**Visit note: autonomous vacuum sweeper for dry indoor floors**

The customer is a specialist maker of cleaning machines. It sells through dealers to hotels, offices and hospitals that can't staff their corridors and lobbies. Dealers do the repairs, so worn or failed units must come off with hand tools. Cleaners must empty the machine without any. Expected volume is 1,500 a year.

What they need:

- A cleaning path of 720 mm at up to 1 m/s, on hard floor and short carpet. Litter up to 15 mm high must go in.
- 24 kPa of vacuum at a blocked inlet, and exhaust air through an H13 filter.
- Room for 12 litres of dust (3 kg) and 2.5 litres of coarse litter (1 kg).
- 24 V, 960 W at peak, and three hours at the quiet setting.
- It passes a door 800 mm clear and turns round in a corridor of 1.25 m. It parks in a bay 900 mm deep, under a shelf at 1,000 mm. Empty, it weighs 90 kg at most.
- It climbs, stops and holds on 1:12 ramps, and crosses sills of 10 mm. It must stop short of a stair at full speed.
- It stops when it touches a person or furniture, ahead or behind. A stop button cuts the drives without relying on software.
- One person can wheel a dead robot away.
- People will lean on the top: allow 300 N.
- It uses their existing charging station: two contacts, 470 and 429 mm above the floor, each 92 x 14 mm over its rounded edges, at 20 A. Away from the station the robot's contacts must be dead.
- Buttons fit the 22.3 mm panel hole of IEC 60947-5-1, which dealers stock.

It will run outside occupied rooms, so noise matters, but they have set no figure.

---

**What the ramp asks of the wheels**

I take 80 kg empty and 4 kg of dirt. For the drives I size at the limit, 94 kg. A 1:12 ramp pulls back with 94 x 9.81 x 0.083 = 77 N. I allow 55 N for carpet drag and 47 N to accelerate at 0.5 m/s². That makes 179 N, or 179 x 0.085 / 2 = 7.6 Nm at each 170 mm wheel. Gearless hub motors of 8 Nm rated and 15 Nm peak cover it, and reach 1 m/s at 112 rpm.

Casters and drive wheels meet a 10 mm sill differently. The casters need about 190 N of push, against 350 N at peak torque. A drive wheel carrying 310 N needs 310 x 0.04 = 12.4 Nm to climb, so sills use the peak rating.

**Turning inside 1.25 m**

Two driven wheels on one axle turn the robot on the spot. The farthest point from the axle's middle is a side brush's tip at about 550 mm, so the circle is 1.10 m. A steered wheel with 60 degrees of lock and the same 373 mm wheelbase would sweep about 1.40 m and fail.

Two front casters carry the nose. A third, at the tail, hangs 3 mm clear and touches only at ramps and sills.

The drive wheels sit on aluminium arms. Springs strong enough to carry the 310 N would let the body rock and change the height of brushes and sensors. Mine give about 175 N, so the arms lie on hard buffers and the body stands firm. Where the floor falls away, a wheel follows by 15.7 mm, though by then the spring gives only about 90 N.

The tyre's middle stands 50 mm outside the arm's middle. Weight alone puts 310 x 0.05 = 15.5 Nm into two acetal bushes whose middles are 14 mm apart: 1.1 kN each, or 10 MPa. They are wear parts.

**A mouth that follows the floor**

A 440 mm roller fits between the side structures. Two 180 mm side brushes, 540 mm apart, bring the path to 720 mm and overlap the roller's ends by 40 mm across the path.

A fixed roller would be pressed up to 7.6 mm deeper into the floor at a ramp's crest. So the roller rides in a hinged steel deck, 120 mm ahead of its pivot, which can float up. A gauge wheel sets the bristles 2 mm into the floor. At a ramp's foot that wheel holds the deck up and the tail caster holds the body up, so about 7 mm of gap opens under the bristles at the worst spot.

An actuator lifts the bristles 28 mm for travel. It pulls 140 mm from the pivot. I estimate 110 N, against 200 N rated. Its pin runs in a slot, so the wheel, not the actuator, sets the working height.

The roller motor gives 0.72 Nm at the roller, which is 16 N of bristle drag at 45 mm. At 1,250 rpm the tips run at 5.9 m/s. Each side brush has 0.7 Nm. 5 N of drag at 90 mm takes 0.45 Nm.

**Litter and dust part company**

One bag for everything would send 15 mm litter up a 40 mm hose, where it can lodge. Instead the roller throws litter up a ramp into a tray ahead of it, and air carries only dust on. An extruded aluminium guard forms the ramp and the tray's rail, and clears the floor by 17.6 mm at work. Rubber closes the mouth on four sides. With about 2,600 mm² of gaps, 33 litres a second enters at 13 m/s.

The air then passes the bag, the H13 filter and a 550 W blower, and leaves sideways under the chassis, clear of the litter ahead.

**What goes low and what goes high**

A 4 mm steel chassis plate carries wheels and deck. Four posts hold a 6 mm aluminium shelf 217 mm above it. The 14 kg battery and the blower fill that bay. The alternative, the bag below, loses: its chamber is 235 mm high and needs a taller bay, and the battery would rise by more than 220 mm.

The chamber stands on the shelf, under a lid hinged at the tail. At 24 kPa its cover takes 0.32 x 0.25 x 24,000 = 1.9 kN, so chamber and cover are ribbed, glass-filled nylon.

The lid's ribs, 30 mm deep, frame the screen. I estimate 5 mm of sag under 300 N.

**Seeing the stair, feeling the leg**

Three drop sensors look ahead and see the floor 428 mm or more in front of the casters. Going down a ramp, the motors' 188 N less 68 N of slope brakes 84 kg at 1.43 m/s². With 50 ms of delay, a stop from 1 m/s would take 0.05 + 1 / (2 x 1.43) = 0.40 m, and 4 kg more would use up the rest. So a tilt sensor on the control board caps the speed there at 0.8 m/s, and the stop takes 0.04 + 0.64 / (2 x 1.43) = 0.26 m.

Scanner, cameras and ultrasonic heads slow the robot to 0.25 m/s near anything. Air tubes behind soft bumpers stop it on contact. That stop takes 12.5 mm of delay and 14 mm of braking, while the nose bumper stands only 13 mm proud. In reverse the controller allows only 0.05 m/s: at 0.2 m/s the robot would run on for 10 + 9 mm, and the tail's air tube gives 7.

**Power, cables and the stop circuit**

960 W at 24 V is 40 A, behind a 60 A fuse. The battery holds 24 x 60 = 1,440 Wh. At 430 W that lasts 3.3 hours.

One contact of the stop button drops the main contactor and the first torque-off input. The other cuts the brakes' supply and the second input. A diode between charging contacts and battery keeps the contacts dead.

Power runs mainly on the right and data on the left, through grommets, with loops at deck and lid. Shell and lid part at plugs.

**Processes for 1,500 a year**

Most frame and deck parts are laser-cut and bent steel, which needs jigs but no moulds, and can change with the first dealers' reports. Pivot holes are reamed after welding, so that they line up.

The ABS shells, skirts and PC-ABS lid are injection moulded: the volume supports tools, and lugs, ribs and seam fingers come with the part. Thermoformed shells would need each lug bonded on. Mouldings have draft, and shoulder screws hold many of them without crushing. Motors, casters, brushes, battery, sensors, filter and bag are bought.

**Building and repairing it**

The welded chassis gets wheels and casters first, then the bench-built deck, bumpers, skirts and side brushes. Battery, electronics and blower follow, then shelf, mast and chamber. The shells slide on from both ends and are screwed through the open top. Trim, collar and lid follow, the lid with its top panel already on, and roller and tray go in last.

The tray slides out to the right, over a travel of 540 mm. The roller follows after two thumb screws. Side brushes pull off. The bag sits under four thumb screws, which is slow for a daily job. The lid's six screws are reached through holes in the top panel: a closed panel would have to be peeled off first, and taped down anew.

**Check against the brief**

- Path and speed: met, 720 mm and 1 m/s, but the roller misses a strip at a ramp's foot. That stays open: a gauge wheel nearer the roller and a deck that dips further have to be worked out.
- Litter of 15 mm: it passes under the guard, 17.6 mm clear. Pick-up, with 10 mm between bristles and ramp, is to be tested, on carpet too.
- 24 kPa: not shown. The blower is rated at just that, with nothing over for leaks at the seals. The vacuum is to be measured, and a stronger blower chosen if it falls short; the chamber under that vacuum is to be tested. H13: filter fitted, leakage past its seal to be tested.
- Dust, 12 litres: met. Inside, the bag measures 3.05 x 2.19 x 1.83 dm = 12.2 litres, less 0.1 for its round corners. One 4 mm narrower, 2 mm shorter and 4 mm lower would hold only 11.6. Filling is to be tested. Litter, 2.5 litres: missed. The tray holds about 2.4 to the brim, and only 0.9 below its sill. It must hold 2.8 times as much there. A longer deck alone would take about 120 mm more and break bay and corridor, so the sill must rise too: 30 mm of each give 0.45 x 0.096 x 0.06 = 2.6 litres. Both have to be worked out, and pick-up over the higher sill tested.
- 24 V: met. 960 W: blower, roller and side brushes take 690 W and the ramp 179 W, which leaves 91 W for electronics, brakes and losses. If measurement shows more, the controller must turn the blower down on ramps. Three hours: met with a new battery, 3.3 hours. They take 1,290 of its 1,440 Wh, so one aged below 90% misses them: the buyer must say how old it may be, or the pack must grow.
- Door, corridor, bay: met as drawn, at 720 mm, 1.10 m, and 802 x 870 mm. The longer deck and a deeper nose bumper, both called for below and above, add 30 + 27 mm. That makes 859 mm and puts the nose's corner 0.604 m from the axle's middle, a circle of 1.21 m. Only 20 mm then stays free on each side of the corridor: to be checked once both are drawn. Mass: I take 80 kg, against 90; the parts have to be added up, with what the changes bring.
- Ramp: met on the slope. Holding asks 2.9 Nm of each 6 Nm brake. At its foot only the springs press the drive wheels down, so grip there is to be tested. Sills: to be tested.
- Stair: met on the level, 0.27 m against 0.428 m. Down a ramp, at no more than 0.8 m/s, it takes 0.26 m: to be tested.
- Stop on touch: it stops, but at least 13 mm later than the nose bumper can give. The nose also feels only what reaches below 68 mm, and the tail at best below 183; an overhanging edge must be seen in time. Contact force is to be tested, and this is the weakest point. Backwards, at 0.05 m/s, it stops in 2.5 + 1 mm, within the 7 that the tail's air tube gives. It needs a nose bumper that senses touch over the full height, with 40 mm of soft travel, as stopping down a ramp takes 12.5 + 22 mm. It also needs touch sensing over the tail's full height, except where the charging contacts meet the station. The sensors' views must then be worked out anew.
- Stop button: met, by hard wiring.
- Dead robot: a hand release on each brake frees the wheels. One person then pushes with about 55 N on carpet, but 55 + 68 = 123 N up a ramp, and there is no push handle: one must be added.
- Lean of 300 N: to be tested.
- Charging contacts and button holes: met, with 92 x 14 mm at 470 and 429 mm, leads for 20 A behind a 30 A fuse, and 22.3 mm holes.
- Emptying without tools: met. Repair with hand tools: met for brushes, roller, bag, filter and lid. Top panel, screen, flush sensors and nose bumper are taped or glued, so changing them is to be tested. All of these must be held by screws or clips instead, which have to be worked out. Access to battery, blower and electronics, behind the shells, is to be tested.
- Noise: lined and foam-mounted blower, to be tested.

The model you get next doesn't have the deeper nose bumper, the touch sensing over the full height, the larger tray, the nearer gauge wheel, the deck's further dip, the push handle or the new screws and clips yet. I hold back its release until bumper and touch sensing are built, and tested together with the speed limits on ramps and in reverse. Tray, gauge wheel, deck, handle and fastenings must follow before moulds are ordered.

design.py (build123d, millimetres) builds the pieces and their assembly, and ends with product, the parts list, where each made piece names the folder of its shop programs. Its other words: bodies: what moves as one, the first standing still; joins: how the copies of a body hold; joints: a tree, each at 0 in the pose drawn; holds_by: the pair that keeps a setting, or hand, or load; stops: copies that meet at the end of a range; loops: pins that close a linkage; couples: gears, screws, belts and cables; followers: pushed along until they touch; rolls: how it runs on the floor; springs: their two ends; order: each copy with the way it comes from, and how far; show: about six seconds of the product at work; comes_out: pulls right out; along: threaded on before the wire is fixed; slings: cloth or cord fast to two bodies; yearly: how many are made in a year; spec: the ratings, loads, sizes and flows of such a product; turn: leaves its place by turning; drives: what moves each axis; tools: tool points with their payload; harnesses: wires and cables with their ends, holds and runs, cut to length. Part 1 of 5:

FILE: design.py
"""Autonomous vacuum sweeper with a differential drive.

The tail, with its charging contacts and docking camera, faces -y. The robot cleans toward +y:
side brushes, tray, roller, then the drive axle. "Right" is +x.
"""

import functools
import math
from bisect import bisect
from itertools import accumulate

from build123d import *


SIDES = (1, -1)


def both_sides(points):
    return [(s * x, y) for x, y in points for s in SIDES]


def corners(w, h, at=(0, 0)):
    return [(at[0] + sx * w / 2, at[1] + sy * h / 2) for sx, sy in ((1, 1), (-1, 1), (-1, -1), (1, -1))]


# ---------------------------------------------------------------- sizes of the skin

WALL, SHELL_WALL = 3, 3.6
SEAM_Y, SEAM_GAP = 20, 1  # the shells meet at the widest place
DRAFT, SHUT_OFF = 1, 3  # the second is where a mould's halves shut on each other
BASE_TOP = 183  # top of skirts and bumper, underside of the chassis
TOP_Z, TOP_TILT = 750, 9.5  # the lid's top falls toward the nose
FOOT_Z, FOOT_TILT = 635, 14  # foot of the black cap
SHOULDER_Z, SHOULDER_TILT = 619, 11  # lower edge of the bright trim
TOP = Pos(0, 0, TOP_Z) * Rot(-TOP_TILT, 0, 0)
FOOT = Pos(0, 0, FOOT_Z) * Rot(-FOOT_TILT, 0, 0)
SHOULDER = Pos(0, 0, SHOULDER_Z) * Rot(-SHOULDER_TILT, 0, 0)

# Rows: height at y = 0, tilt, half width, y of tail and nose, fullness of tail and nose.
BODY_ROWS = [(182, 0, 296, -377, 383, 2.85, 2.65), (189, 0, 293, -374, 382, 2.85, 2.65), (200, 0, 292, -372, 381, 2.85, 2.65),
             (720, 0, 282, -371, 379, 3, 2.55)]
TRIM_ROWS = [(SHOULDER_Z, SHOULDER_TILT, 284, -371, 379, 2.96, 2.6), (627, 12.5, 280, -359, 376, 3.05, 2.6), (FOOT_Z, FOOT_TILT, 274, -343, 373, 3.2, 2.6)]
COLLAR_ROWS = [(FOOT_Z, FOOT_TILT, 272, -341, 374, 3.2, 2.6), (652, 11.8, 266, -340, 370, 3.2, 2.7), (669, TOP_TILT, 256, -337, 365, 3.2, 2.8)]
LID_ROWS = [(666, TOP_TILT, 255, -338, 365, 3.1, 2.75), (694, TOP_TILT, 238, -324, 352, 3.1, 2.85), (722, TOP_TILT, 229, -315, 342, 3.15, 3),
            (TOP_Z, TOP_TILT, 224, -309, 334, 3.25, 3.15)]
SKIRT_ROWS = [(28, 0, 302, -384, 392, 2.85, 2.75), (134, 0, 300, -382, 390, 2.85, 2.75), (137, 0, 298, -380, 388, 2.85, 2.75),
              (170, 0, 297, -379, 387, 2.85, 2.75), (BASE_TOP, 0, 296, -377, 383, 2.85, 2.65)]
PANEL_PLAN = (189, -276, 302, 3.2, 3.15)
SKIRT_BOTTOM, SKIRT_FLANGE, SKIRT_SCREW_INSET, SIDE_SKIRT_Y, NOSE_SKIRT_Y = 30, 38, 26, (-183, 177), (177.5, 500)
SKIRT_SCREWS = {"bumper": (-325, -235), "side": (-165, 20, 160), "nose": (205, 352)}  # y of the screws on each side
SHELL_LUGS = {"tail": ((105, -340), (190, -290)), "nose": ((60, 338), (170, 292))}  # x, y of their screws
LUG_LAND, LUG_NOTCH, LOW_LUG_BACK = 16, 26, {"tail": 8, "nose": 22}  # beyond its land a lug lies in a notch of the shelf
SHELL_RIBS = (75, 145, 215)
SEAM_FINGERS, FINGER = {"tail": (230, 400, 570), "nose": (315, 485)}, (50, 8)  # heights; width and reach
LEDGE_T, LEDGE_BLUNT, LEDGE_BLUNT_FROM = 2.5, 9, 120

LID_DEPTH, LID_GAP, PANEL_T = 78.5, 1.5, 2
LID_FLOOR = -PANEL_T - WALL
TONGUE_HALF, LID_PAD, LID_GATE, LID_GATE_D = 90, (248, 90), (0, -70), 8
LID_RIB, LID_RIB_DEEP, LID_RIB_KNEE, LID_RIB_SLOPE = 2.2, 30, 120, 7.5  # ahead of the knee they rise over the bag chamber
LID_RIBS_X, LID_RIBS_V = 122, (-78, -62, 102, 118, 180, 245)
PANEL_TAB = (150, 40, -276)  # width, length, y of its middle
SCREEN_Y, SCREEN_GLASS, SCREEN_CASE = 20, (247, 167), (229, 149)  # standard 10.1 inch module, 16:10
STOP_AT, POWER_AT, BUTTON_HOLE = (117, -220), (-117, -220), 22.3  # IEC 60947-5-1 panel hole
RING_BUTTONS = [(s * 40, 142) for s in SIDES]
STOP_D, STOP_FLUTES, POWER_D, RING_D = 42, 12, 36, 42
GRIP_HALF, GRIP_HIGH, GRIP_Y = 100, 21, 338
LID_SONAR_X, LID_SENSOR_Z, SONAR_D, EYE_FACE = 70, -42, 26, (24, 18)
WELLS_X, WELLS_Y, TRIM_TABS_Y = 222, (-60, 120), (-120, -10)
INLAY_X, INLAY_T, INLAY_WIDE, INLAY_PLAY = (148, 232), 6, 10, 0.4  # the play is at each end

TURRET_Y, TURRET_D, TURRET_Z, TURRET_POST, TURRET_PITCH = -191, 100, 794, (7, 64), 60
TURRET_PLATE, TURRET_PLATE_R, TURRET_PLATE_T, TURRET_HOLE = 76, 16, 2, 30
TURRET_FLOOR = TURRET_Z + TURRET_PLATE_T
TURRET_CAP, TURRET_CAP_R, TURRET_CAP_T, CAP_CHAMFERS = 80, 18, 10, (2.5, 1)
POST_STUD, POST_RELIEF, THREAD_DEEP, BLIND_M4 = 5.5, 1.5, 8, (6.6, 8)  # depths of thread and drill
TURRET_V = TURRET_Y / math.cos(math.radians(TOP_TILT))
TURRET_SCREWS = [(40, TURRET_V + 5), (-40, TURRET_V + 5), (0, TURRET_V + 34)]
SCANNER_PITCH = 42

WINDOW, WINDOW_R, WINDOW_Z, WINDOW_TAB = (94, 106), 8, 571, (36, 5)
CONTACT, CONTACT_Z, CONTACT_RIM, CONTACT_T, CONTACT_EDGE, CONTACT_PITCH = (92, 14), (470, 429), 3, 10, 2, 60
DOCK_EYE_D, DOCK_Z = 12, sum(CONTACT_Z) / 2
TAIL_FACE, TAIL_BOSS_Y, TAIL_BOSS_X = -371.5, -360, 60  # bosses
BEZEL_SCREWS = [(s * TAIL_BOSS_X, WINDOW_Z + dz) for s in SIDES for dz in (-40, 40)]
BLOCK_SCREWS = [(s * TAIL_BOSS_X, DOCK_Z) for s in SIDES]

BUMPER_BOTTOM, BUMPER_DRAFT, BUMPER_EDGE = 52, 3, 4
BUMPER_R, BUMPER_CENTRE, BUMPER_END = 440, 51, -196
LOBE_TURN, LOBE_R, LOBE_TIP, LOBE_BACK = 39.5, 56, (293, -229, 35), 3  # the tip: x, y, radius
HORN_X, HORN_Z, HORN_D = 50, 159, 32
DOT_AT, DOT_D = (249, -285), 19
MARKER, MARKER_TURN, MARKER_Z = (8, 19), 35.5, 163
CREASE_TURN, CREASE = 37, 1.4

NOSE_BUMPER_Z, NOSE_BUMPER_OUT, NOSE_BUMPER_PAST = (30, 68), 13, 15  # it ends so many degrees past the widest place of each dome
APRON_Y, APRON_FLAT, APRON_R, APRON_HOLLOW, APRON_LOBE = 393.5, 60, 220, 45, 31  # the step in the skirt that carries the bumper
DOME_X, DOME_R, DOME_TOP, DOME_EDGE = 272, 29, 96, 20
NOSE_WINDOWS_X, NOSE_WINDOW_Z, NOSE_WINDOW_H, WINDOW_MARGIN = ((133, 186), (190, 222)), 92, 36, 3
NOSE_DIMPLES, RECESS_DEEP = [(-45, 152, 10), (-41, 128, 5)], 1  # x, z, diameter
NOSE_SLIT, NOSE_SLIT_Z = (35, 8), 80
NOSE_SONAR_X, NOSE_SONAR_Z = 128, 154
STATUS_LIGHT, STATUS_Z = (46, 7), 162

# ---------------------------------------------------------------- sizes of the inside

CHASSIS_T, CHASSIS_INSET = 4, 9
CHASSIS_TOP = BASE_TOP + CHASSIS_T
SHELF_T, SHELF_TOP, SHELF_PLAN = 6, 410, (280, -363, 372, 2.9, 2.6)
SHELF_BOTTOM = SHELF_TOP - SHELF_T
FOAM_T, FOAM_GAP = 5, 3.5  # closed-cell foam is drawn at its free thickness, and squeezed by 30% in its gap
TAB, TAB_HIGH, TAB_PLAY = 14, 3, 0.2  # tabs locate what is welded to the chassis
SHOULDERS = {3: (4.5, 7, 1), 4: (7, 11, 1)}  # shoulder screws M3 and M4: the shoulder's d, the head's d and height
SHOULDER_HOLE = SHOULDERS[4][0] + 0.5
CLINCH_HOLE, CLINCH_BODY = {4: 5.4, 6: 8.7}, {4: (7.9, 2), 6: (11, 4)}  # self-clinching nuts M4 and M6

# Drive wheels on sprung arms. A spring gives 175 N of its wheel's 310, so the arms lie on their buffers and the body stands firm on the
# drive wheels and the front casters; the springs keep the wheels down only where the floor falls away
WHEEL_D, WHEEL_WIDE, TRACK, AXLE_Y, AXLE_D = 170, 50, 440, -135, 16
AXLE_Z = WHEEL_D / 2
ARM_X, ARM_WIDE, ARM_HIGH, ARM_END = 170, 25, 35, 17
ARM_AXLE, ARM_SPRING = 150, 190  # from the pivot
ARM_DROOP = 6  # a wheel drops 15.7; the foot of a 1:12 ramp takes 6.5
ARM_PIVOT_Y = AXLE_Y - ARM_AXLE
SPRING_Y, SPRING_D, SPRING_WIRE, SPRING_COILS, SPRING_FREE, SPRING_SEAT = ARM_PIVOT_Y + ARM_SPRING, 25, 2.5, 10, 124, 3
SPRING_Z = AXLE_Z + ARM_HIGH / 2 - SPRING_SEAT
BUFFER_D, BUFFER_BORE, BUMP_BUFFER, DROOP_GAP, DROOP_BUFFER, STOP_BOLT = 18, 7, 10, 20.9, 8, 8
BOLT_SLOT, BOLT_SLOT_Y = (10, 16), ARM_SPRING + 1
STOP_SLEEVE = (BUFFER_D, STOP_BOLT + 1, BASE_TOP - SPRING_Z - BUMP_BUFFER)
DROOP_Z = AXLE_Z - ARM_HIGH / 2 - DROOP_GAP - DROOP_BUFFER
# Each brake has a hand release: a ring on the hub, and a lever that ends behind the tail bumper's lower edge
RELEASE_X, RELEASE_T, RELEASE_RING, RELEASE_PITCH, RELEASE_TIP, RELEASE_TURN = 186.5, 3, (50, 5), 38, (-176, -39), 6
HANGER_T, HANGER_INSIDE, HANGER_DROP = 3, 28, BASE_TOP - AXLE_Z
PIVOT_D, BUSH_D, BUSH_LONG, BUSH_FLANGE, PIN_PLAY = 10, 12, 11, 1, 0.6
PINS = {"pivot": (PIVOT_D, HANGER_INSIDE + 2 * HANGER_T, 8, 1), "clevis": (6, 20, 5, 0.7), "hinge": (6, 8, 5, 0.7)}  # d, grip, DIN 6799 groove and clip

# Casters
TAIL_CASTER_CLEAR = 3  # it touches only at ramps and sills
CASTERS = [(85, 262, 0), (-85, 262, 0), (0, -255, TAIL_CASTER_CLEAR)]
CASTER_HIGH, CASTER_WHEEL, CASTER_TRAIL, CASTER_PITCH, CASTER_PLATE = 100, 75, 24, 48, 3

# Cleaning deck
ROLLER_D, ROLLER_LONG, ROLLER_Y, ROLLER_PLAY = 90, 440, AXLE_Y + 160, 1
ROLLER_Z = ROLLER_D / 2
DECK_PIVOT_Y, DECK_ARM_X, DECK_ARM_SLOPE = ROLLER_Y - 120, 85, 30
# At 0 the bristles touch the floor. At work the deck lies 1 degree lower, on its gauge wheel: they dip 2, and litter of 17 passes the guard.
DECK_LIFT, DECK_WORK, DECK_DIP = 13.1, 1, 3  # the rest of the dip follows a floor that falls away
DECK_HALF, DECK_BOTTOM, DECK_TOP, DECK_Y = 225, 20, 112, (-27, 160)
HOOD_EDGES, HOOD_NOSE_Z = (DECK_Y[0] - 18, DECK_Y[1] + 24), 34
HOOD_T, CHEEK_T, GUARD_T = 1.5, 4, 3
GAUGE_D, GAUGE_WIDE, GAUGE_Y, GAUGE_ARM_T, GAUGE_WEAR = 50, 13.4, HOOD_EDGES[1] + 28, 3, (9, 4)  # a second hole lowers a worn roller
GAUGE_ARM_TOP = DECK_TOP - 12  # lifted, the arms stay clear of the exhaust baffle
CHEEK_OUT = DECK_HALF + CHEEK_T
BEARING_X = {"idler": CHEEK_OUT + CHEEK_T, "drive": CHEEK_OUT}
DOOR_SCREWS = [(ROLLER_Y + s * 36, 101) for s in SIDES]
GUARD_SCREWS, GUARD_X, GUARD_TOP = [(x, HOOD_EDGES[1] - 8) for x in (-180, -60, 60, 180)], (-DECK_HALF, DECK_HALF + 25), 25
GUARD_GROOVE = (8, 0.8)  # width and depth: the stump of the tray's sprue runs clear in it
RAMP_FOOT, RAMP_LONG, RAMP_LEAN = (77.5, GUARD_TOP - GUARD_T), 36, 9  # y, z; it stands 10 clear of the bristles
BEAD_D, BEAD_AT, BEAD_GRIP = 4, (3.5, 5), 0.2  # the flap's bead: into the ramp and up it, from its foot
# Rubber closes the mouth on all four sides. At work the suction lifts the front flap to 4; all gaps come to 2600 mm2, and 33 L/s pass them at 13 m/s.
LIP_T, LIP_GAP, FLAP_TIP = 1.5, 1.7, (61, 5)
END_SKIRT_T, END_SKIRT_TOP, END_SKIRT_SCREWS = 2, 33, [(ROLLER_Y + s * 37, 26) for s in SIDES]
LIP_X = (END_SKIRT_T + 0.3 - DECK_HALF, CHEEK_OUT - END_SKIRT_T - 0.3)
LIP_SCREWS, LIP_STRIP_LONG, LIP_STRIP_WIDE = [(x, HOOD_EDGES[0] + 7) for x in (-195, -65, 65, 195)], 200, 16
BEARING = (10, 26, 8)  # 6000
HOUSING_D, HOUSING_T, HOUSING_BORE, HOUSING_PCD = 50, 11, 20, 38
DOG_D, JOURNALS = {"drive": 16, "idler": 12}, {"drive": 35, "idler": 9}  # unlike ends: the roller goes in one way only
DOG_FLAT, DOG_LONG, DOG_CONE, DOG_FLAT_LONG, FLAT_START = 5, 34, (7, 4), 26, 15  # the flat from the axis; the cone's length and drop
DOG_RING, DOG_GROOVE, DOG_RING_AT = (9, 1.8), 2.4, 20  # O-ring; its groove's width, and place from the collar
BELT_PITCH, BELT_WIDE, BELT_T, BELT_CENTRES, BELT_ANGLE, TEETH = 3, 9, 1.2, 92, 114, (20, 48)  # HTD 288-3M
MOTOR_Y, MOTOR_Z = ROLLER_Y + BELT_CENTRES * math.cos(math.radians(BELT_ANGLE)), ROLLER_Z + BELT_CENTRES * math.sin(math.radians(BELT_ANGLE))
MOTOR_D, MOTOR_LONG, MOTOR_PCD, PULLEY_X = 57, 105, 42, -244
COVER_R, COVER_DEEP, COVER_T, COVER_SCREWS = (30, 28), 39, 2, [(57, 62), (41, 100)]
TRAY_Y, TRAY_Z, TRAY_LIP, TRAY_WALL = (87, 157), (GUARD_TOP + 0.3, 109.5), 57, 2.2
TRAY_LEAD, DOORWAY_Y = (20, 5), TRAY_Y[0] - 1.5  # the leading end tapers: run and drop
TRAY_WINDOW = (386, TRAY_LIP, 120, 6)  # width at the sill, from z to z, corners
TRAY_ARCH = (54, 156, 169)  # from y to y, and top of the skirt's doorway for the lifted tray
TRAY_MAGNET, TRAY_MAGNETS = (20, 5), [(sum(TRAY_Y) / 2 - s * 11, 43) for s in SIDES]  # y, z: 15 and 11 N through the wall; the second works the switch
LID_MAGNET, LID_MAGNET_OUT = (12, 3), 25  # it lies this far along the switch, past the contact
# Sensor thread M12 x 1: the wide hole and the plastic nut let the tray magnet's field through the steel cheek
REED_D, REED_PITCH, REED_LONG, REED_NUT = 12, 1, 30, (17, 4)
HOSE_Y, HOSE_BORE, SPIGOT_LONG = 70, 40, 28
LIFT_X, LIFT_Y, LIFT_LOW, LIFT_HIGH, LIFT_STROKE, LIFT_DIP = 75, 45, 142, CHASSIS_TOP + HANGER_DROP, 29, 7
LIFT_FLOAT = 16  # the deck hangs in a slot: it lands on its wheel, and the rod runs on to its end switch

# Side brushes
BRUSH_X, BRUSH_Y, BRUSH_Z, BRUSH_D, BRUSH_TILT = 270, 236, 7, 180, 3
TUFTS = [a + k * 120 for a in (-42, -16) for k in range(3)]
GEARBOX_Z, GEARBOX_HIGH, GEARBOX_SCREWS = 33, 36, corners(40, 28, (-12, 0))
BRUSH_BRACKET_T, BRUSH_BRACKET_HALF, BRUSH_BRACKET_X, BRUSH_KNEE_X = 4, 27, 158, 227
BRUSH_BRACKET_SCREWS, BRUSH_EAR_SCREWS = [(177, BRUSH_Y + s * 16) for s in SIDES], [(x, BRUSH_Y + 39) for x in (178, 212)]

# Low cameras and air bumpers
CAMERA, CAMERA_PITCH, CAMERA_AT, CAMERA_TURN, CAMERA_X = (60, 32, 25), 45, (157, 315), 32, -18
CAMERA_BRACKET_SCREWS = [(18, -15), (-18, -15)]
# Three drop sensors look straight ahead, along the middle and both drive wheels' tracks; no echo counts as a drop.
# The tail's look down 135 behind the axle; the robot reverses at 0.05 m/s, and stops in 4.
DROP_SENSOR, DROP_PITCH, DROP_PLUG_HOLE = (32, 16, 14), 22, 13
NOSE_DROPS, DROP_Z, DROP_TILT, TAIL_DROP_AT = [(204, 298), (-204, 298), (0, 369)], 85, 13, (204, -270)
# The bumpers are the last resort: scanner, cameras and sonars slow the robot to 0.25 m/s near anything.
TUBE_D, TUBE_BORE, NOSE_TUBE_Z = 10, 7, 52
NOSE_BARB = (-35, 383, NOSE_TUBE_Z)
CARRIER_BAR, CARRIER_INSET, CARRIER_END, CARRIER_Z, CARRIER_ARMS, CARRIER_FOOT = 12, 14, 24, 85, 17, 16
CARRIER_R, CARRIER_ROOT = BUMPER_R - CARRIER_INSET, 363  # radii of the bar's middle and of the arms' tabs
NOSE_CARRIER_INSIDE, NOSE_ARM_AT = [(168, 265), (168, 305, 30), (85, 353, 100)], (95, 317)

# Frame and what stands on it
POST_T, POST_WIDE, POST_SCREW, POST_PITCH = 3, 56, 16, 30
POSTS = [(205, -175, 180), (-205, -175, 0), (125, 272, 0), (-125, 272, 180)]  # x, y, turn
UPPER_X, UPPER_Y, UPPER_T, UPPER_SCREWS = 198, (-150, 150), 2, [(184, -120), (184, 0), (184, 120)]
MAST_T, MAST_HALF, MAST_Y, MAST_WEB, MAST_SCREWS = 4, 69, (-320, -195), (505, 690), [(89, -295), (89, -215)]
HINGE_V, HINGE_W, LID_OPEN, LID_PLATE_T, PLATE_T = -300, -17, 80, 3, 2
LID_PLATE_END, LID_SCREWS, LID_SWITCH = -110, both_sides([(45, -285), (45, -235), (26, -120)]), (-130, -24)
MAST_FINGER = 13  # from the axis of the lid's switch to the finger's edge
STRUT_X, STRUT_V, STRUT_Y, STRUT_EYE, STRUT_FORK, STRUT_FORK_LONG, STRUT_SCREW_PITCH = 45, -145, -70, 12, 16, 60, 46
BATTERY, BATTERY_Y, BATTERY_TRAY_T, STRAP_T, STRAP_WIDE, STRAP_X, STRAP_FOOT = (320, 175, 190), -175, 2, 1.5, 30, 95, 103
BLOWER_Y, BLOWER_RING, BLOWER_FAN, BLOWER_SCREWS = 195, (142, 96, 2 * FOAM_T), (130, 53), [(0, 36), (36, 0), (0, -36), (-36, 0)]
BLOWER_Z = SHELF_BOTTOM - 2 * FOAM_GAP - BLOWER_FAN[1]
EXHAUST_D, BAFFLE_LONG, BAFFLE_DEEP = 56, 100, 26
CHAMBER, CHAMBER_Y, CHAMBER_R, CHAMBER_HIGH, CHAMBER_FLANGE, CHAMBER_WALL, LID_RIBS = (324, 250), 113, 30, 235, 14, 4, 24
CHAMBER_Z = SHELF_TOP + FOAM_GAP
CHAMBER_MOUTH_R, SEAT_WALL = 2.5, 2.5  # the mouth's radius stops short of the seal; the wall round the filter
CHAMBER_SCREWS, THUMB_PITCH, OUTLET_D = corners(264, 150, (0, CHAMBER_Y - 10)), (160, 290), 50
INLET_Z, INLET_LONG, ELBOW_R, ELBOW_OUT, ELBOW_DROP, INLET_WASHER = 180, 23, 28, 37, 62, (54, 2, 1.6)  # the washer: d, free and squeezed
FILTER, FILTER_Y, FILTER_Z, BAG, BAG_Y = (220, 90, 30), 176, 14, (308, 222, 186), CHAMBER_Y + 2
FILTER_FEET = [foot for pitch in (90, 180) for foot in corners(pitch, FILTER[1] - 2, (0, FILTER_Y))]
GRID, GRID_Y, GRID_Z, GRID_PLAY, GRID_SLOT, GRID_PITCH = (306, 224), 121.5, 50, 1, (28, 14), (40, 20)
POWER_BOARD, POWER_BOARD_AT = (130, 150), (177, 95)
CONTROL_BOARD, CONTROL_BOARD_AT = (120, 100), (-178, 120)
BOARD_T, BOARD_Z, BOARD_EDGE, STANDOFF_HOLE = 1.6, BASE_TOP + 14, 5, 4.2
CHASSIS_GROMMETS = {"wheels": (-30, -50), "roller": (30, -50), "nose right": (125, 200), "nose left": (-125, 200), "tail": (-72, -305)}
SHELF_GROMMETS = {"data": (-140, -50), "lid": (-42, -288), "supply": (95, -50), "dock": (0, -300), "charge": (130, -285)}
GROMMET_BORE, GROMMET_HOLE = 26, 32
SWITCH_AT = (145, -50)
# Units with a mounting flange: place, size of the case, screws.
UNITS = {
    "Wheel drive": ((-178, -10, CHASSIS_TOP), (130, 97, 31), corners(142, 70)),
    "Contactor": ((225, -30, CHASSIS_TOP), (44, 44, 52), corners(56, 30)[::2]),
    "Main fuse": ((212, -120, CHASSIS_TOP), (56, 26, 18), both_sides([(34, 0)])),
    "Charge fuse": ((30, -318, CHASSIS_TOP), (56, 26, 18), both_sides([(34, 0)])),
    "Charge diode": ((194, -241, CHASSIS_TOP), (30, 24, 14), both_sides([(21, 0)])),
    "Computer": ((-55, -160, SHELF_TOP), (190, 66, 120), corners(202, 44)),
    "Router": ((122, -158, SHELF_TOP), (60, 70, 26), both_sides([(36, 0)])),
}
AIR_SWITCHES, AIR_SWITCH_SCREWS = [(-192, -228), (-62, 305)], both_sides([(20, 0)])
AIR_HOLES, AIR_GROMMET, BARB_TOP = [(-184, -256), (-20, 322)], (6, 9), 24
SMALL_GROMMETS = [*AIR_HOLES, (-215, 190)]  # the last is for the tray switch's lead

# ---------------------------------------------------------------- helpers

ON_FLOOR = (Align.CENTER, Align.CENTER, Align.MIN)
HANGING = (Align.CENTER, Align.CENTER, Align.MAX)
CUT = Mode.SUBTRACT
FAR = 1000


def sin(degrees):
    return math.sin(math.radians(degrees))


def cos(degrees):
    return math.cos(math.radians(degrees))


def tan(degrees):
    return math.tan(math.radians(degrees))


def aim(at, way, across=None):
    """A place whose z axis points along way."""
    return Plane(origin=at, z_dir=way, x_dir=across).location


def block(x, y, z, mode=Mode.ADD):
    """A box between the limits x, y and z."""
    with Locations([(sum(x) / 2, sum(y) / 2, sum(z) / 2)]):
        Box(*(abs(b - a) for a, b in (x, y, z)), mode=mode)


def rods(points, d, z0, z1, mode=Mode.ADD):
    """Cylinders along z at the points."""
    with Locations([(x, y, (z0 + z1) / 2) for x, y in points]):
        Cylinder(d / 2, abs(z1 - z0), mode=mode)


def rod(d, z0, z1, mode=Mode.ADD):
    rods([(0, 0)], d, z0, z1, mode)


def bore(at, way, d, depth, mode=CUT):
    """A hole from a point along a direction."""
    with Locations(aim(at, way)):
        Cylinder(d / 2, depth, align=ON_FLOOR, mode=mode)


def cones(places, d, height, draft=DRAFT, mode=Mode.ADD):
    """Drafted studs: d across at the place, and wider along its z."""
    with Locations(places):
        Cone(d / 2, d / 2 + height * tan(draft), height, align=ON_FLOOR, mode=mode)


def rounded(w, h, r, at=(0, 0)):
    """A rectangle with round corners; a slot if r is half its smaller side."""
    with BuildSketch() as sketch:
        with Locations([at]):
            if 2 * r < min(w, h):
                RectangleRounded(w, h, r)
            else:
                SlotOverall(max(w, h), min(w, h), rotation=0 if w > h else 90)
    return sketch.sketch


def outline(points, r=0):
    """A polygon; a point's third number, or else r, rounds its corner."""
    with BuildSketch() as sketch:
        Polygon(*[p[:2] for p in points], align=None)
        for p in points:
            if radius := p[2] if len(p) > 2 else r:
                fillet(sketch.vertices().sort_by_distance((*p[:2], 0))[0], radius)
    return sketch.sketch


def prism(sketch, z0, z1, mode=Mode.ADD, taper=0, on=Plane.XY):
    """Extrudes a sketch from z0 to z1 of a plane; with a taper it narrows on the way."""
    extrude(on.offset(z0) * sketch, amount=z1 - z0, dir=on.z_dir, taper=taper, mode=mode)


def tub(w, h, r, z0, z1, draft=DRAFT, at=(0, 0)):
    """A rounded box, w by h at z0, that widens toward z1."""
    more = abs(z1 - z0) * tan(draft)
    ends = (Pos(0, 0, z0) * rounded(w, h, r, at), Pos(0, 0, z1) * rounded(w + 2 * more, h + 2 * more, r + more, at))
    return Solid.make_loft([end.wires()[0] for end in ends], ruled=True)


def coved(form, r, toward=(0, 0, 1)):
    """A form with the edges of its flat end rounded. Taken out of a moulding, it leaves a radius in the inside corner."""
    end = form.faces().filter_by(lambda face: face.normal_at().dot(Vector(toward)) > 0.999).sort_by(Axis((0, 0, 0), toward))[-1]
    return form.fillet(r, end.outer_wire().edges())


def level_face(builder, z):
    """The largest flat face that lies at this height."""
    return builder.faces().filter_by(Plane.XY).filter_by_position(Axis.Z, z - 0.01, z + 0.01).sort_by(SortBy.AREA)[-1]


def belt_line(a, b):
    """The face inside a line drawn round two circles (x, y, radius)."""
    (p, r), (q, s) = ((Vector(*c[:2]), c[2]) for c in (a, b))
    way = (q - p).normalized()
    left, right = (way.rotate(Axis.Z, side * math.degrees(math.acos((r - s) / (q - p).length))) for side in SIDES)
    return Face(Wire([Edge.make_line(p + right * r, q + right * s), Edge.make_three_point_arc(q + right * s, q + way * s, q + left * s),
                      Edge.make_line(q + left * s, p + left * r), Edge.make_three_point_arc(p + left * r, p - way * r, p + right * r)]))


def turned(profile, mode=Mode.ADD):
    """Revolves a profile of (radius, z) about z."""
    revolve(Plane.XZ * outline(profile), Axis.Z, mode=mode)


def oval_half(half, end, fullness, lean=DRAFT, count=16):
    """Evenly spaced points on half of the robot's plan, from the seam round one end to the seam, anticlockwise."""
    reach = end - SEAM_Y
    fine = []
    for k in range(801):
        rise = abs(sin(k * 0.225)) ** (2 / fullness) if 0 < k < 800 else 0
        across = math.copysign(abs(cos(k * 0.225)) ** (2 / fullness), cos(k * 0.225) * reach)
        fine.append(Vector((half - abs(reach) * tan(lean) * rise) * across, SEAM_Y + reach * rise))
    run = [0, *accumulate((b - a).length for a, b in zip(fine, fine[1:]))]
    spots = [(bisect(run, s := run[-1] * k / count) - 1, s) for k in range(1, count)]
    return [fine[0], *(fine[i] + (fine[i + 1] - fine[i]) * ((s - run[i]) / (run[i + 1] - run[i])) for i, s in spots), fine[-1]]


def oval(row, inset=0, lean=DRAFT):
    """A section of the skin: two splines in a tilted plane."""
    z, tilt, half, tail, nose, full_tail, full_nose = row
    edges = []
    for way, end, fullness in ((1, nose - inset, full_nose), (-1, tail + inset, full_tail)):
        points = [Vector(p.X, p.Y, z - p.Y * tan(tilt)) for p in oval_half(half - inset, end, fullness, lean)]
        step = (points[1] - points[0]).length
        tangents = [Vector(-way * tan(lean), way * s, -way * s * tan(tilt)).normalized() * step for s in SIDES]
        edges.append(Edge.make_spline(points, tangents, parameters=list(range(len(points))), scale=False))
    return Wire(edges)


def skin(rows, inset=0, frame=Pos(), ruled=False, lean=DRAFT):
    """The solid through the rows, smaller all round by inset, in the coordinates of frame."""
    return Solid.make_loft([frame.inverse() * oval(row, inset, lean) for row in rows], ruled=ruled)


def plan(sizes, inset=0, lean=DRAFT):
    """The same oval as a flat face of arcs, for sheet and for openings."""
    half, tail, nose, full_tail, full_nose = sizes[-5:]
    points = oval_half(half - inset, nose - inset, full_nose, lean, 24)[:-1] + oval_half(half - inset, tail + inset, full_tail, lean, 24)
    return Face(Wire([Edge.make_three_point_arc(*points[k:k + 3]) for k in range(0, 48, 2)]))


def width_at(row, y, inset=0):
    """Half the width of a row at y, in whole millimetres."""
    _, _, half, tail, nose, full_tail, full_nose = row
    end, fullness = (nose - inset, full_nose) if y > SEAM_Y else (tail + inset, full_tail)
    return round((half - inset - abs(y - SEAM_Y) * tan(DRAFT)) * (1 - ((y - SEAM_Y) / (end - SEAM_Y)) ** fullness) ** (1 / fullness))


# ---------------------------------------------------------------- shells, cap, skirts and bumpers

PILOT, BOSS_D = 3.3, 8.4  # for 4.2 tapping screws
SMALL_PILOT, SMALL_BOSS_D = 2.3, 6  # for 2.9 tapping screws


def skirt_screws(which):
    return both_sides([(width_at(SKIRT_ROWS[-1], y, SKIRT_SCREW_INSET), y) for y in SKIRT_SCREWS[which]])


@functools.cache
def body_form(inset):
    return skin(BODY_ROWS, inset, ruled=True)


def shell_fittings(which):
    """Lugs that lie on the chassis and the shelf, and upright ribs"""
    way = 1 if which == "nose" else -1
    with BuildPart() as fittings:
        for x, y in both_sides(SHELL_LUGS[which]):
            for z, tip, dip in ((SHELF_TOP, y - way * LUG_LAND / 2, 1), (CHASSIS_TOP, y + way * LOW_LUG_BACK[which], 0)):
                lug = [Pos(x, tip + way * run, z + (high - low) / 2) * Rot(90, 0, 0) * outline(corners(wide, high + low))
                       for run, wide, high, low in ((0, 20, LEDGE_T, 0), (LUG_LAND, 20.6, LEDGE_T, 0), (100, 24, LEDGE_T + 1.6 - 0.6 * dip, dip))]
                loft(lug, ruled=True)
        for x in SHELL_RIBS:
            wall = min(oval_half(*BODY_ROWS[2][2:3], *BODY_ROWS[2][3 + (way > 0)::2], count=200), key=lambda p: abs(p.X - x))
            y = round(wall.Y) - way * 16
            for s in SIDES:
                prism(outline([(s * x - 0.7, y), (s * x + 0.7, y), (s * x + 1.1, y + way * 25), (s * x - 1.1, y + way * 25)]), CHASSIS_TOP + 20, SHELF_TOP - 12)
        add(body_form(WALL / 3), mode=Mode.INTERSECT)
    return fittings.part


def seam_laps(which):
    """Fingers of each shell lie in pockets behind the other's wall, in turn, and hold the seam flush both ways"""
    wide, reach = FINGER
    (low, _, foot, *_), (high, _, head, *_) = BODY_ROWS[2:]
    finger = ((-1, wide, SHELL_WALL - 0.05, SHELL_WALL / 2), (reach, wide - 4, SHELL_WALL - 0.2, SHELL_WALL / 2 + 0.4))
    pocket = ((0, wide + 2, 2 * SHELL_WALL, SHELL_WALL / 2 - 0.1), (reach + 1, wide, 2 * SHELL_WALL, SHELL_WALL / 2 + 0.2))
    for owner, heights in SEAM_FINGERS.items():
        way = 1 if owner == "tail" else -1
        for z in heights:
            for s in SIDES:
                wall = Plane((s * (foot + (head - foot) * (z - low) / (high - low)), SEAM_Y, z), (-s * (high - low), 0, head - foot), (0, way, 0))
                ends = [wall.offset(y) * outline(corners(inner - outer, w, ((inner + outer) / 2, 0))) for y, w, inner, outer in
                        (finger if owner == which else pocket)]
                loft(ends, ruled=True, mode=Mode.ADD if owner == which else CUT)


def drilled_shell(moulding, which):
    with BuildPart() as shell:
        add(moulding)
        rods(both_sides(SHELL_LUGS[which]), SHOULDER_HOLE, SHELF_TOP - 1, SHELF_TOP + 5, CUT)
    return shell.part


def tail_moulding():
    with BuildPart() as shell:
        add(body_form(0))
        add(body_form(SHELL_WALL), mode=CUT)
        split(bisect_by=Plane(SHOULDER).offset(-SEAM_GAP / 2), keep=Keep.BOTTOM)
        block((-FAR, FAR), (-FAR, SEAM_Y - SEAM_GAP / 2), (BASE_TOP + SEAM_GAP, FAR), Mode.INTERSECT)
        add(shell_fittings("tail"))
        seam_laps("tail")
        bosses = [aim((x, TAIL_BOSS_Y, z), (0, -1, 0)) for x, z in BEZEL_SCREWS + BLOCK_SCREWS]
        cones(bosses, SMALL_BOSS_D, 8.5)
        cones(bosses, SMALL_PILOT, 7.8, -0.5, CUT)
        through = dict(z0=-TAIL_BOSS_Y, z1=FAR, mode=CUT, on=Plane.XZ)
        prism(rounded(WINDOW[0] + 0.6, WINDOW[1] + 0.6, WINDOW_R + 0.3, (0, WINDOW_Z)), **through)
        for z in CONTACT_Z:
            prism(rounded(*(size + 2 * CONTACT_RIM + 0.6 for size in CONTACT), FAR, (0, z)), **through)
        bore((0, TAIL_BOSS_Y, DOCK_Z), (0, -1, 0), DOCK_EYE_D + 0.6, 20)
    return shell.part


def make_tail_shell():
    return drilled_shell(tail_moulding(), "tail")


def nose_form(inset):
    return body_form(inset).split(Plane(FOOT).offset(-inset), Keep.BOTTOM)


def nose_moulding():
    with BuildPart() as shell:
        add(nose_form(0))
        add(coved(nose_form(SHELL_WALL), SHELL_WALL / 2, Plane(FOOT).z_dir), mode=CUT)
        block((-FAR, FAR), (SEAM_Y + SEAM_GAP / 2, FAR), (BASE_TOP + SEAM_GAP, FAR), Mode.INTERSECT)
        opening = Face(oval(COLLAR_ROWS[0], 10))
        extrude(Pos(0, 6, 0) * opening, amount=30, dir=(0, -1, 0), mode=CUT)  # leaves a ledge for the collar
        rim = (Pos(0, -LEDGE_BLUNT, 0) * opening).split(Plane.XZ.offset(-LEDGE_BLUNT_FROM), Keep.BOTTOM)
        extrude(rim, amount=10, dir=(0, 0, -1), mode=CUT)  # ends the ledge square instead of in a feather edge
        add(shell_fittings("nose"))
        seam_laps("nose")
    return shell.part


def make_nose_shell():
    return drilled_shell(nose_moulding(), "nose")


@functools.cache
def trim_form(inset):
    """Only its tail half is used: toward the nose its planes cross."""
    halves = [FOOT.inverse() * oval(row, 1.4 * inset).edges().sort_by(Axis.Y)[0] for row in TRIM_ROWS]
    whole = Solid.make_loft([Wire([edge, Edge.make_line(edge @ 1, edge @ 0)]) for edge in halves])
    return whole.split(Plane.XY.offset(-inset), Keep.BOTTOM) if inset else whole


def make_shoulder_trim():
    with BuildSketch() as opening:
        add(plan(TRIM_ROWS[-1], 26))
        with Locations([(0, TRIM_ROWS[-1][3] + 14.5)]):
            Rectangle(2 * TONGUE_HALF + 6, 30)  # the lid's tongue swings through here
        with Locations(both_sides([(WELLS_X + 20, y) for y in TRIM_TABS_Y])):
            SlotOverall(58, 18, mode=CUT)
    with BuildPart() as trim:
        add(trim_form(0))
        add(coved(trim_form(LEDGE_T), LEDGE_T / 2), mode=CUT)
        prism(opening.sketch, -LEDGE_T - 1, 1, CUT)
        block((-FAR, FAR), (SEAM_Y, FAR), (-FAR, FAR), CUT)
        rods(both_sides([(WELLS_X, y) for y in TRIM_TABS_Y]), SHOULDER_HOLE, -5, 1, CUT)
    return trim.part


COLLAR_TOP = Plane(FOOT.inverse() * TOP).offset(-LID_DEPTH - LID_GAP)
WELLS = both_sides([(WELLS_X, y) for y in WELLS_Y])
GRIP_FLOOR = 40


@functools.cache
def collar_form(inset, cove=0):
    with BuildPart() as form:
        add(skin(COLLAR_ROWS, 1.1 * inset, FOOT))
        split(bisect_by=COLLAR_TOP.offset(-inset), keep=Keep.BOTTOM)
        if cove:
            add(coved(form.solid(), cove, COLLAR_TOP.z_dir), mode=Mode.REPLACE)
        cones([(x, y, -LEDGE_T + WALL - inset) for x, y in WELLS], 12 + 2 * inset, 60, 2, CUT)
        if cove:
            fillet([edge for wire in form.faces().filter_by(COLLAR_TOP)[0].inner_wires() for edge in wire.edges()], cove)
        grip = tub(2 * (GRIP_HALF + inset), 100 + 2 * inset, 8 + inset, GRIP_FLOOR - inset, 80, 3, (0, GRIP_Y + 58))
        add(coved(grip, WALL / 2 + inset, DOWN), mode=CUT)
        if cove:
            fillet(level_face(form, GRIP_FLOOR - inset).edges().sort_by(Axis.Y)[-1], cove)
    return form.part


def inlay_plan(more=0, longer=0):
    """A crescent along the collar's foot, at the nose's right corner; its notch is wider, and longer at each end."""
    foot = FOOT.inverse() * oval(COLLAR_ROWS[0]).edges().sort_by(Axis.Y)[-1]
    spots = [foot @ (k / 400) for k in range(401)]
    a, m, b = (min(spots, key=lambda p: abs(p.X - x)) for x in (INLAY_X[0], sum(INLAY_X) / 2, INLAY_X[1]))
    along = (a - b).normalized()
    inward = along.rotate(Axis.Z, 90)
    outer, inner = ([tuple(p + inward * deep)[:2] for p in (a + along * longer, m, b - along * longer)] for deep in (-more, INLAY_WIDE + more))
    with BuildSketch() as sketch:
        with BuildLine():
            ThreePointArc(*outer[::-1])
            Line(outer[0], inner[0])
            ThreePointArc(*inner)
            Line(inner[2], outer[2])
        make_face()
    return sketch.sketch


INLAY_PLACES = [Pos(), Pos(0, 0, INLAY_T) * Rot(0, 180, 0)]


def inlay_notches(more=0):
    """In the collar's foot. They widen downward, and so lead the inlays in."""
    lean = INLAY_T * tan(SHUT_OFF)
    with BuildPart() as notches:
        loft([Pos(0, 0, z) * inlay_plan(3 + out, INLAY_PLAY + more + out) for z, out in ((-INLAY_T, 2 * lean), (INLAY_T + more, 0))], ruled=True)
        mirror(about=Plane.YZ)
    return notches.part


def make_corner_inlay():
    with BuildPart() as inlay:
        prism(inlay_plan(), 0, INLAY_T)
    return inlay.part


def make_collar():
    with BuildSketch() as opening:
        add(plan(COLLAR_ROWS[-1], 49))
    with BuildPart() as collar:
        add(collar_form(0))
        add(collar_form(WALL, WALL / 2), mode=CUT)
        prism(opening.sketch, 0, 100, CUT)
        add(skin(COLLAR_ROWS, 3.8, FOOT).split(Plane.XZ.offset(255), Keep.TOP), mode=CUT)  # no ledge where the lid's rim dips in
        block((-TONGUE_HALF - LID_GAP, TONGUE_HALF + LID_GAP), (-FAR, 0), (-FAR, FAR), CUT)
        add(tub(2 * GRIP_HALF, 1.5, 0.5, 78, 59, 0.6, (0, GRIP_Y + 4)))  # back wall of the grip
        for s in SIDES:  # the lid rests on these pads
            prism(rounded(6, 20, 2, (s * LID_PAD[0], LID_PAD[1])), -1, LID_GAP, on=COLLAR_TOP)
        add(inlay_notches(), mode=CUT)
        cones([(x, y, -LEDGE_T) for x, y in WELLS], 17, WALL - 0.2, 2)  # the wells' floors stand on the walls
        rods(WELLS, SHOULDER_HOLE, -10, 10, CUT)
    return collar.part


@functools.cache
def lid_form(inset):
    with BuildPart() as form:
        add(skin(LID_ROWS, 1.1 * inset, TOP, lean=0))
        if inset:
            split(bisect_by=Plane.XY.offset(-inset), keep=Keep.BOTTOM)
        else:
            fillet(form.faces().sort_by(Axis.Z)[-1].edges(), 3)
        prism(panel_plan(-0.8 - inset), -PANEL_T - inset, 1, CUT)
    return form.part


def panel_plan(inset=0):
    with BuildSketch() as sketch:
        add(plan(PANEL_PLAN, inset, lean=0))
        add(rounded(PANEL_TAB[0] - 2 * inset, PANEL_TAB[1] - 2 * inset, 6 - inset, (0, PANEL_TAB[2])))
    return sketch.sketch


BUTTONS = [STOP_AT, POWER_AT, *RING_BUTTONS]
STRUT_HEAD_SCREWS = [(STRUT_X, STRUT_V + s * STRUT_SCREW_PITCH / 2) for s in SIDES]


def rib_edge(v):
    """The height of the lid's ribs' lower edge."""
    return LID_FLOOR - LID_RIB_DEEP + max(0, v - LID_RIB_KNEE) * tan(LID_RIB_SLOPE)


def lid_ribs():
    """They frame the screen and run from wall to wall: a lean of 300 N sinks the top by 5"""
    tip, root = LID_RIB - 2 * LID_RIB_DEEP * tan(0.55), LID_FLOOR + 0.5
    with BuildPart() as ribs:
        for v in LID_RIBS_V:
            add(tub(FAR, tip, 0.3, rib_edge(0), root + PANEL_T, 0.55, (0, v)))
        for x, start in ((LID_RIBS_X, LID_RIBS_V[0]), (-LID_RIBS_X, LID_RIBS_V[0]), (0, LID_RIBS_V[2])):
            add(tub(tip, FAR, 0.3, rib_edge(0), root + PANEL_T, 0.55, (x, start + FAR / 2)))
        prism(outline([(LID_RIB_KNEE, -FAR), (FAR, -FAR), (FAR, rib_edge(FAR)), (LID_RIB_KNEE, rib_edge(0))]), -FAR, FAR, CUT, on=Plane.YZ)
        add(lid_form(WALL / 2), mode=Mode.INTERSECT)
    return ribs.part


def grip_notch(more=0):
    """In the lid's rim, at the nose; its sides lean as the mould's shut-off does."""
    half, top, low = GRIP_HALF + more, GRIP_HIGH - LID_DEPTH - 3 + more, -100
    foot = half + (top - low) * tan(SHUT_OFF)
    return outline([(-foot, low), (foot, low), (half, top, 6 + more), (-half, top, 6 + more)])


def make_lid():
    _, head, sunk = SHOULDERS[4]
    with BuildPart() as lid:
        add(lid_form(0))
        add(coved(lid_form(WALL), WALL / 2), mode=CUT)
        add(lid_ribs())
        rim = outline([(-FAR, -FAR), (-TONGUE_HALF, -FAR), (-TONGUE_HALF, 0), (TONGUE_HALF, 0), (TONGUE_HALF, -FAR), (FAR, -FAR), (FAR, FAR), (-FAR, FAR)])
        prism(rim, -100, -LID_DEPTH, CUT)  # leaves the tongue at the hinge
        prism(grip_notch(), -FAR, -300, CUT, on=Plane.XZ)
        for s in SIDES:
            bore((s * LID_SONAR_X, 320, LID_SENSOR_Z), (0, 1, 0), SONAR_D, 50)
        prism(rounded(*EYE_FACE, 3, (0, LID_SENSOR_Z)), -FAR, -300, CUT, on=Plane.XZ)
        prism(rounded(SCREEN_CASE[0] + 2, SCREEN_CASE[1] + 2, 4, (0, SCREEN_Y)), -10, 1, CUT)
        for points, d in ((BUTTONS, BUTTON_HOLE), (TURRET_SCREWS, 4.5), (STRUT_HEAD_SCREWS, 6), (LID_SCREWS, SHOULDER_HOLE), ([(0, TURRET_V)], 44)):
            rods(points, d, -10, 10, CUT)
        rods([LID_GATE], LID_GATE_D, -10, 0, CUT)  # the sprue is drilled out
        rods(LID_SCREWS, head + 1, -PANEL_T - sunk, 0, CUT)
    return lid.part


def make_top_panel():
    with BuildPart() as panel:
        prism(panel_plan(), -PANEL_T, 0)
        prism(rounded(SCREEN_GLASS[0] + 1, SCREEN_GLASS[1] + 1, 5, (0, SCREEN_Y)), -10, 1, CUT)
        for at, d in zip([*BUTTONS, (0, TURRET_V)], (STOP_D, POWER_D, RING_D, RING_D, TURRET_D)):  # it goes on over them
            rods([at], d + 1, -10, 1, CUT)
        rods(LID_SCREWS, SHOULDERS[4][1] + 1, -10, 1, CUT)  # the lid's screws are reached through these
    return panel.part


@functools.cache
def turret_form(inset):
    with BuildPart() as form:
        cones([(0, TURRET_V, -PANEL_T)], TURRET_D - 2 * inset, 30, -3)
        split(bisect_by=Plane(TOP.inverse()).offset(TURRET_Z - inset), keep=Keep.BOTTOM)
    return form.part


TURRET_FIXINGS = corners(TURRET_PITCH, TURRET_PITCH) + both_sides([(SCANNER_PITCH / 2, 0)])


def make_turret_base():
    level = Plane(TOP.inverse()).offset(TURRET_Z - LEDGE_T / 2)
    feet = [(x, y, -PANEL_T) for x, y in TURRET_SCREWS]
    with BuildPart() as bosses:
        cones(feet, BOSS_D - 0.4, 30, 0.5)
        cones(feet, PILOT + 0.1, 30, -0.5, CUT)
        split(bisect_by=level.offset(-0.5), keep=Keep.BOTTOM)
    with BuildPart() as base:
        add(turret_form(0))
        fillet(base.faces().filter_by(GeomType.PLANE).sort_by(Axis.Z)[-1].edges(), 1.5)
        add(coved(turret_form(LEDGE_T), LEDGE_T / 2, level.z_dir), mode=CUT)
        add(bosses.part)
        for points, d in ((TURRET_FIXINGS, SHOULDERS[3][0] + 0.8), ([(0, 0)], TURRET_HOLE)):
            rods([tuple(level.from_local_coords((x, TURRET_Y + y)))[:2] for x, y in points], d, 1, 30, CUT)
    return base.part


def make_turret_plate():
    with BuildPart() as plate:
        prism(pierced(rounded(TURRET_PLATE, TURRET_PLATE, TURRET_PLATE_R), [(TURRET_FIXINGS, 3.2), ([(0, 0)], TURRET_HOLE)]), 0, TURRET_PLATE_T)
    return plate.part


def make_turret_post():
    d, length = TURRET_POST
    neck, tip = length + POST_RELIEF, length + POST_STUD
    with BuildPart() as post:  # M4 stud above, M3 hole below
        turned([(0, 0), (d / 2 - 0.3, 0), (d / 2, 0.3), (d / 2, length), (1.5, length), (1.5, neck), (2, neck), (2, tip - 0.5), (1.5, tip), (0, tip)])
        rod(3, 0, THREAD_DEEP, CUT)
        rod(2.5, 0, THREAD_DEEP + 2, CUT)
    return post.part


def blind_m4(points):
    for d, depth in zip((4, 3.3), BLIND_M4):
        rods(points, d, 0, depth, CUT)


def make_turret_cap():
    with BuildPart() as cap:
        prism(rounded(TURRET_CAP, TURRET_CAP, TURRET_CAP_R), 0, TURRET_CAP_T)
        for end, size in zip((0, -1), CAP_CHAMFERS):
            chamfer(cap.faces().sort_by(Axis.Z)[end].edges(), size)
        blind_m4(corners(TURRET_PITCH, TURRET_PITCH))
    return cap.part


# Bezel, contact block and their fittings: z points out of the tail, from the shell's bosses.
TAIL_OUT = TAIL_BOSS_Y - TAIL_FACE
PANE_T, FLANGE_T, BEZEL_WALL = 2, 2.5, 2
CONTACT_SEAT = TAIL_OUT + 3 - CONTACT_T


def bezel_form(inset):
    return tub(WINDOW[0] - 2 * inset, WINDOW[1] - 2 * inset, WINDOW_R - inset, TAIL_OUT, -FLANGE_T, 0.7)

def pane_plan(inset):
    """The bezel's rim has a tab in the middle of its lower side."""
    with BuildSketch() as sketch:
        add(rounded(WINDOW[0] - 2 * inset, WINDOW[1] - 2 * inset, WINDOW_R - inset))
        add(rounded(WINDOW_TAB[0] + 2 * inset - 4, 2 * (WINDOW_TAB[1] + inset - 2), inset - 0.5, (0, -WINDOW[1] / 2)), mode=CUT)
    return sketch.sketch


def make_window_bezel():
    with BuildPart() as bezel:
        add(bezel_form(0))
        prism(rounded(2 * TAIL_BOSS_X + 14, WINDOW[1] + 8, 8), -FLANGE_T, 0)
        fillet(level_face(bezel, 0).inner_wires()[0].edges(), BEZEL_WALL / 2)
        add(coved(bezel_form(BEZEL_WALL).split(Plane.XY.offset(TAIL_OUT - PANE_T - BEZEL_WALL), Keep.BOTTOM), BEZEL_WALL / 2), mode=CUT)
        prism(pane_plan(BEZEL_WALL), TAIL_OUT - PANE_T, 20, CUT)
        prism(rounded(WINDOW[0] - 14, WINDOW[1] - 14, 3), 0, 20, CUT)
        rods([(x, z - WINDOW_Z) for x, z in BEZEL_SCREWS], 3.4, -5, 1, CUT)
    return bezel.part


def make_window_pane():
    with BuildPart() as pane:
        prism(pane_plan(2.5), 0, PANE_T)
    return pane.part


def make_contact_block():
    rows = [(0, z - DOCK_Z) for z in CONTACT_Z]
    length, width = CONTACT
    with BuildPart() as holder:
        prism(rounded(2 * TAIL_BOSS_X + 14, 68, 8), -FLANGE_T, 0)
        for at in rows:
            add(tub(length + 2 * CONTACT_RIM, width + 2 * CONTACT_RIM, FAR, TAIL_OUT, -1, at=at))
            add(tub(length + 0.4, width + 0.4, FAR, CONTACT_SEAT, 20, at=at), mode=CUT)
            add(tub(length, width, FAR, CONTACT_SEAT - FLANGE_T, -5, at=at), mode=CUT)
            rods(both_sides([(CONTACT_PITCH / 2, at[1])]), SHOULDER_HOLE, -5, 10, CUT)
            prism(rounded(36, 11, FAR, at), -5, 10, CUT)  # the lead's ring lies on the bare contact
        rod(DOCK_EYE_D, -5, 1, CUT)
        rods([(x, z - DOCK_Z) for x, z in BLOCK_SCREWS], 3.4, -5, 1, CUT)
    return holder.part


CONTACT_HOLES = [(k * CONTACT_PITCH / 2, 0) for k in (-1, 0, 1)]


def make_charging_contact():
    with BuildPart() as contact:
        prism(rounded(*CONTACT, FAR), 0, CONTACT_T)
        fillet(contact.faces().sort_by(Axis.Z)[-1].edges(), CONTACT_EDGE)
        blind_m4(CONTACT_HOLES)
    return contact.part


def bumper_line(inset, run_on):
    """A bow that runs round a lobe at each end, and straight on along the lobe's back; its edges from left to right."""
    centre, (x, y, tip_r) = Vector(0, BUMPER_CENTRE), LOBE_TIP
    out = Vector(0, -1).rotate(Axis.Z, LOBE_TURN)
    knee, tip = centre + out * (BUMPER_R - LOBE_R), Vector(x, y)
    flank = (tip - knee).normalized().rotate(Axis.Z, -math.degrees(math.acos((LOBE_R - tip_r) / (tip - knee).length)))
    back = Vector(0, 1).rotate(Axis.Z, -LOBE_BACK)
    right = [knee + way * (LOBE_R - inset) for way in (out, flank)] + [tip + way * (tip_r - inset) for way in (flank, back)]
    right.append(right[-1] + back.rotate(Axis.Z, 90) * run_on)
    points, radii = [Vector(-p.X, p.Y) for p in right[::-1]] + right, (0, tip_r, 0, LOBE_R, BUMPER_R, LOBE_R, 0, tip_r, 0)
    with BuildLine():
        return [(RadiusArc(a, b, inset - r) if r else Line(a, b)).edge() for a, b, r in zip(points, points[1:], radii)]


@functools.cache
def bumper_form(inset):
    edges = bumper_line(inset, 80)
    with BuildSketch() as sketch:
        make_face([*edges, Edge.make_line(edges[-1] @ 1, edges[0] @ 0)])
    with BuildPart() as form:
        prism(sketch.sketch, BUMPER_BOTTOM - bool(inset), BASE_TOP - inset)
        draft(form.faces().filter_by(Axis.Z, reverse=True), Plane.XY.offset(BASE_TOP), BUMPER_DRAFT)
        fillet(form.faces().sort_by(Axis.Z)[-1].edges(), BUMPER_EDGE - inset)
    return form.part


def skirt_bosses(points):
    """Bosses under the flange, for screws that come down through the chassis."""
    cones([(x, y, BASE_TOP - 14) for x, y in points], BOSS_D, 12)
    cones([(x, y, BASE_TOP - 14) for x, y in points], PILOT + 0.2, 14.5, -0.5, CUT)


def make_tail_bumper():
    with BuildPart() as bumper:
        add(bumper_form(0))
        add(bumper_form(WALL), mode=CUT)
        prism(plan(SKIRT_ROWS[-1], SKIRT_FLANGE), 0, FAR, CUT)
        x = width_at(SKIRT_ROWS[-1], BUMPER_END, 6)
        add(tub(2 * x, 200, 5, BASE_TOP + 1, 40, 1.5, (0, BUMPER_END + 85)), mode=CUT)  # the ends stop at the side skirts
        skirt_bosses(skirt_screws("bumper"))
        for s in SIDES:
            bore((s * HORN_X, -370, HORN_Z), (0, -1, 0), HORN_D, 40)
            for wide, at in ((44, (s * ARM_X, ARM_PIVOT_Y + 11)), (26, (s * (TAIL_DROP_AT[0] - 2), TAIL_DROP_AT[1] + 21))):
                add(tub(wide, 80, 3, BASE_TOP + 1, BASE_TOP - 5, 1.5, at), mode=CUT)  # the flange gives way to hanger and drop sensor
            with Locations(Pos(0, BUMPER_CENTRE, BASE_TOP) * Rot(0, 0, s * CREASE_TURN) * Pos(0, -BUMPER_R) * Rot(-BUMPER_DRAFT, 0, 45)):
                Box(CREASE, CREASE, 2 * BASE_TOP, mode=CUT)
    return bumper.part


def make_bumper_dot():
    with BuildPart() as dot:
        rod(DOT_D, 0, 1)
    return dot.part


def make_bumper_marker():
    with BuildPart() as marker:
        prism(rounded(*MARKER, FAR), 0, 1)
    return marker.part


@functools.cache
def skirt_form(inset):
    whole = skin(SKIRT_ROWS, inset, ruled=True)
    if inset:
        whole = whole.split(Plane.XY.offset(BASE_TOP - inset), Keep.BOTTOM)
    if inset < WALL:
        return whole
    with BuildPart() as hollow:  # a radius under the flange, round the tail's half and the nose's
        for half in whole.split(Plane.XZ.offset(-SEAM_Y), Keep.BOTH):
            add(half.fillet(WALL / 2, half.faces().sort_by(Axis.Z)[-1].edges().sort_by(SortBy.LENGTH)[-1:]))
    return hollow.part


def skirt_stretch(y, inset=0):
    """The room between two values of y, with draft."""
    ends = [(y[0] + inset + (z - SKIRT_BOTTOM) * tan(0.6), z) for z in (FAR, 0)] + [(y[1] - inset - (z - SKIRT_BOTTOM) * tan(0.6), z) for z in (0, FAR)]
    with BuildPart() as stretch:
        prism(outline(ends), -FAR, FAR, on=Plane.YZ)
    return stretch.part


def skirt(form, y, screws):
    """A stretch of the skirt, with its flange and bosses."""
    add(form(0))
    add(form(WALL), mode=CUT)
    prism(plan(SKIRT_ROWS[-1], SKIRT_FLANGE), 0, FAR, CUT)
    add(skirt_stretch(y), mode=Mode.INTERSECT)
    split(bisect_by=Plane.XY.offset(SKIRT_BOTTOM), keep=Keep.TOP)
    skirt_bosses(screws)


def side_skirt(side):
    with BuildPart() as piece:
        skirt(skirt_form, SIDE_SKIRT_Y, skirt_screws("side"))
        block((0, -side * FAR), (-FAR, FAR), (0, FAR), CUT)
        if side > 0:  # the roller comes out here, and the tray at any height of the deck
            rear, end, low, (step, front, high) = DECK_Y[0] - 9, SIDE_SKIRT_Y[1] + 5, DECK_TOP + 4, TRAY_ARCH
            doorway = [(rear - 2, 0), (end, 0), (end, low), (front + 11, low, 5), (front, high, 3), (step, high, 8), (step - 2, low, 8), (rear, low, 8)]
            prism(outline(doorway), 0, FAR, CUT, on=Plane.YZ)
    return piece.part


def make_right_skirt():
    return side_skirt(1)


def make_left_skirt():
    return side_skirt(-1)
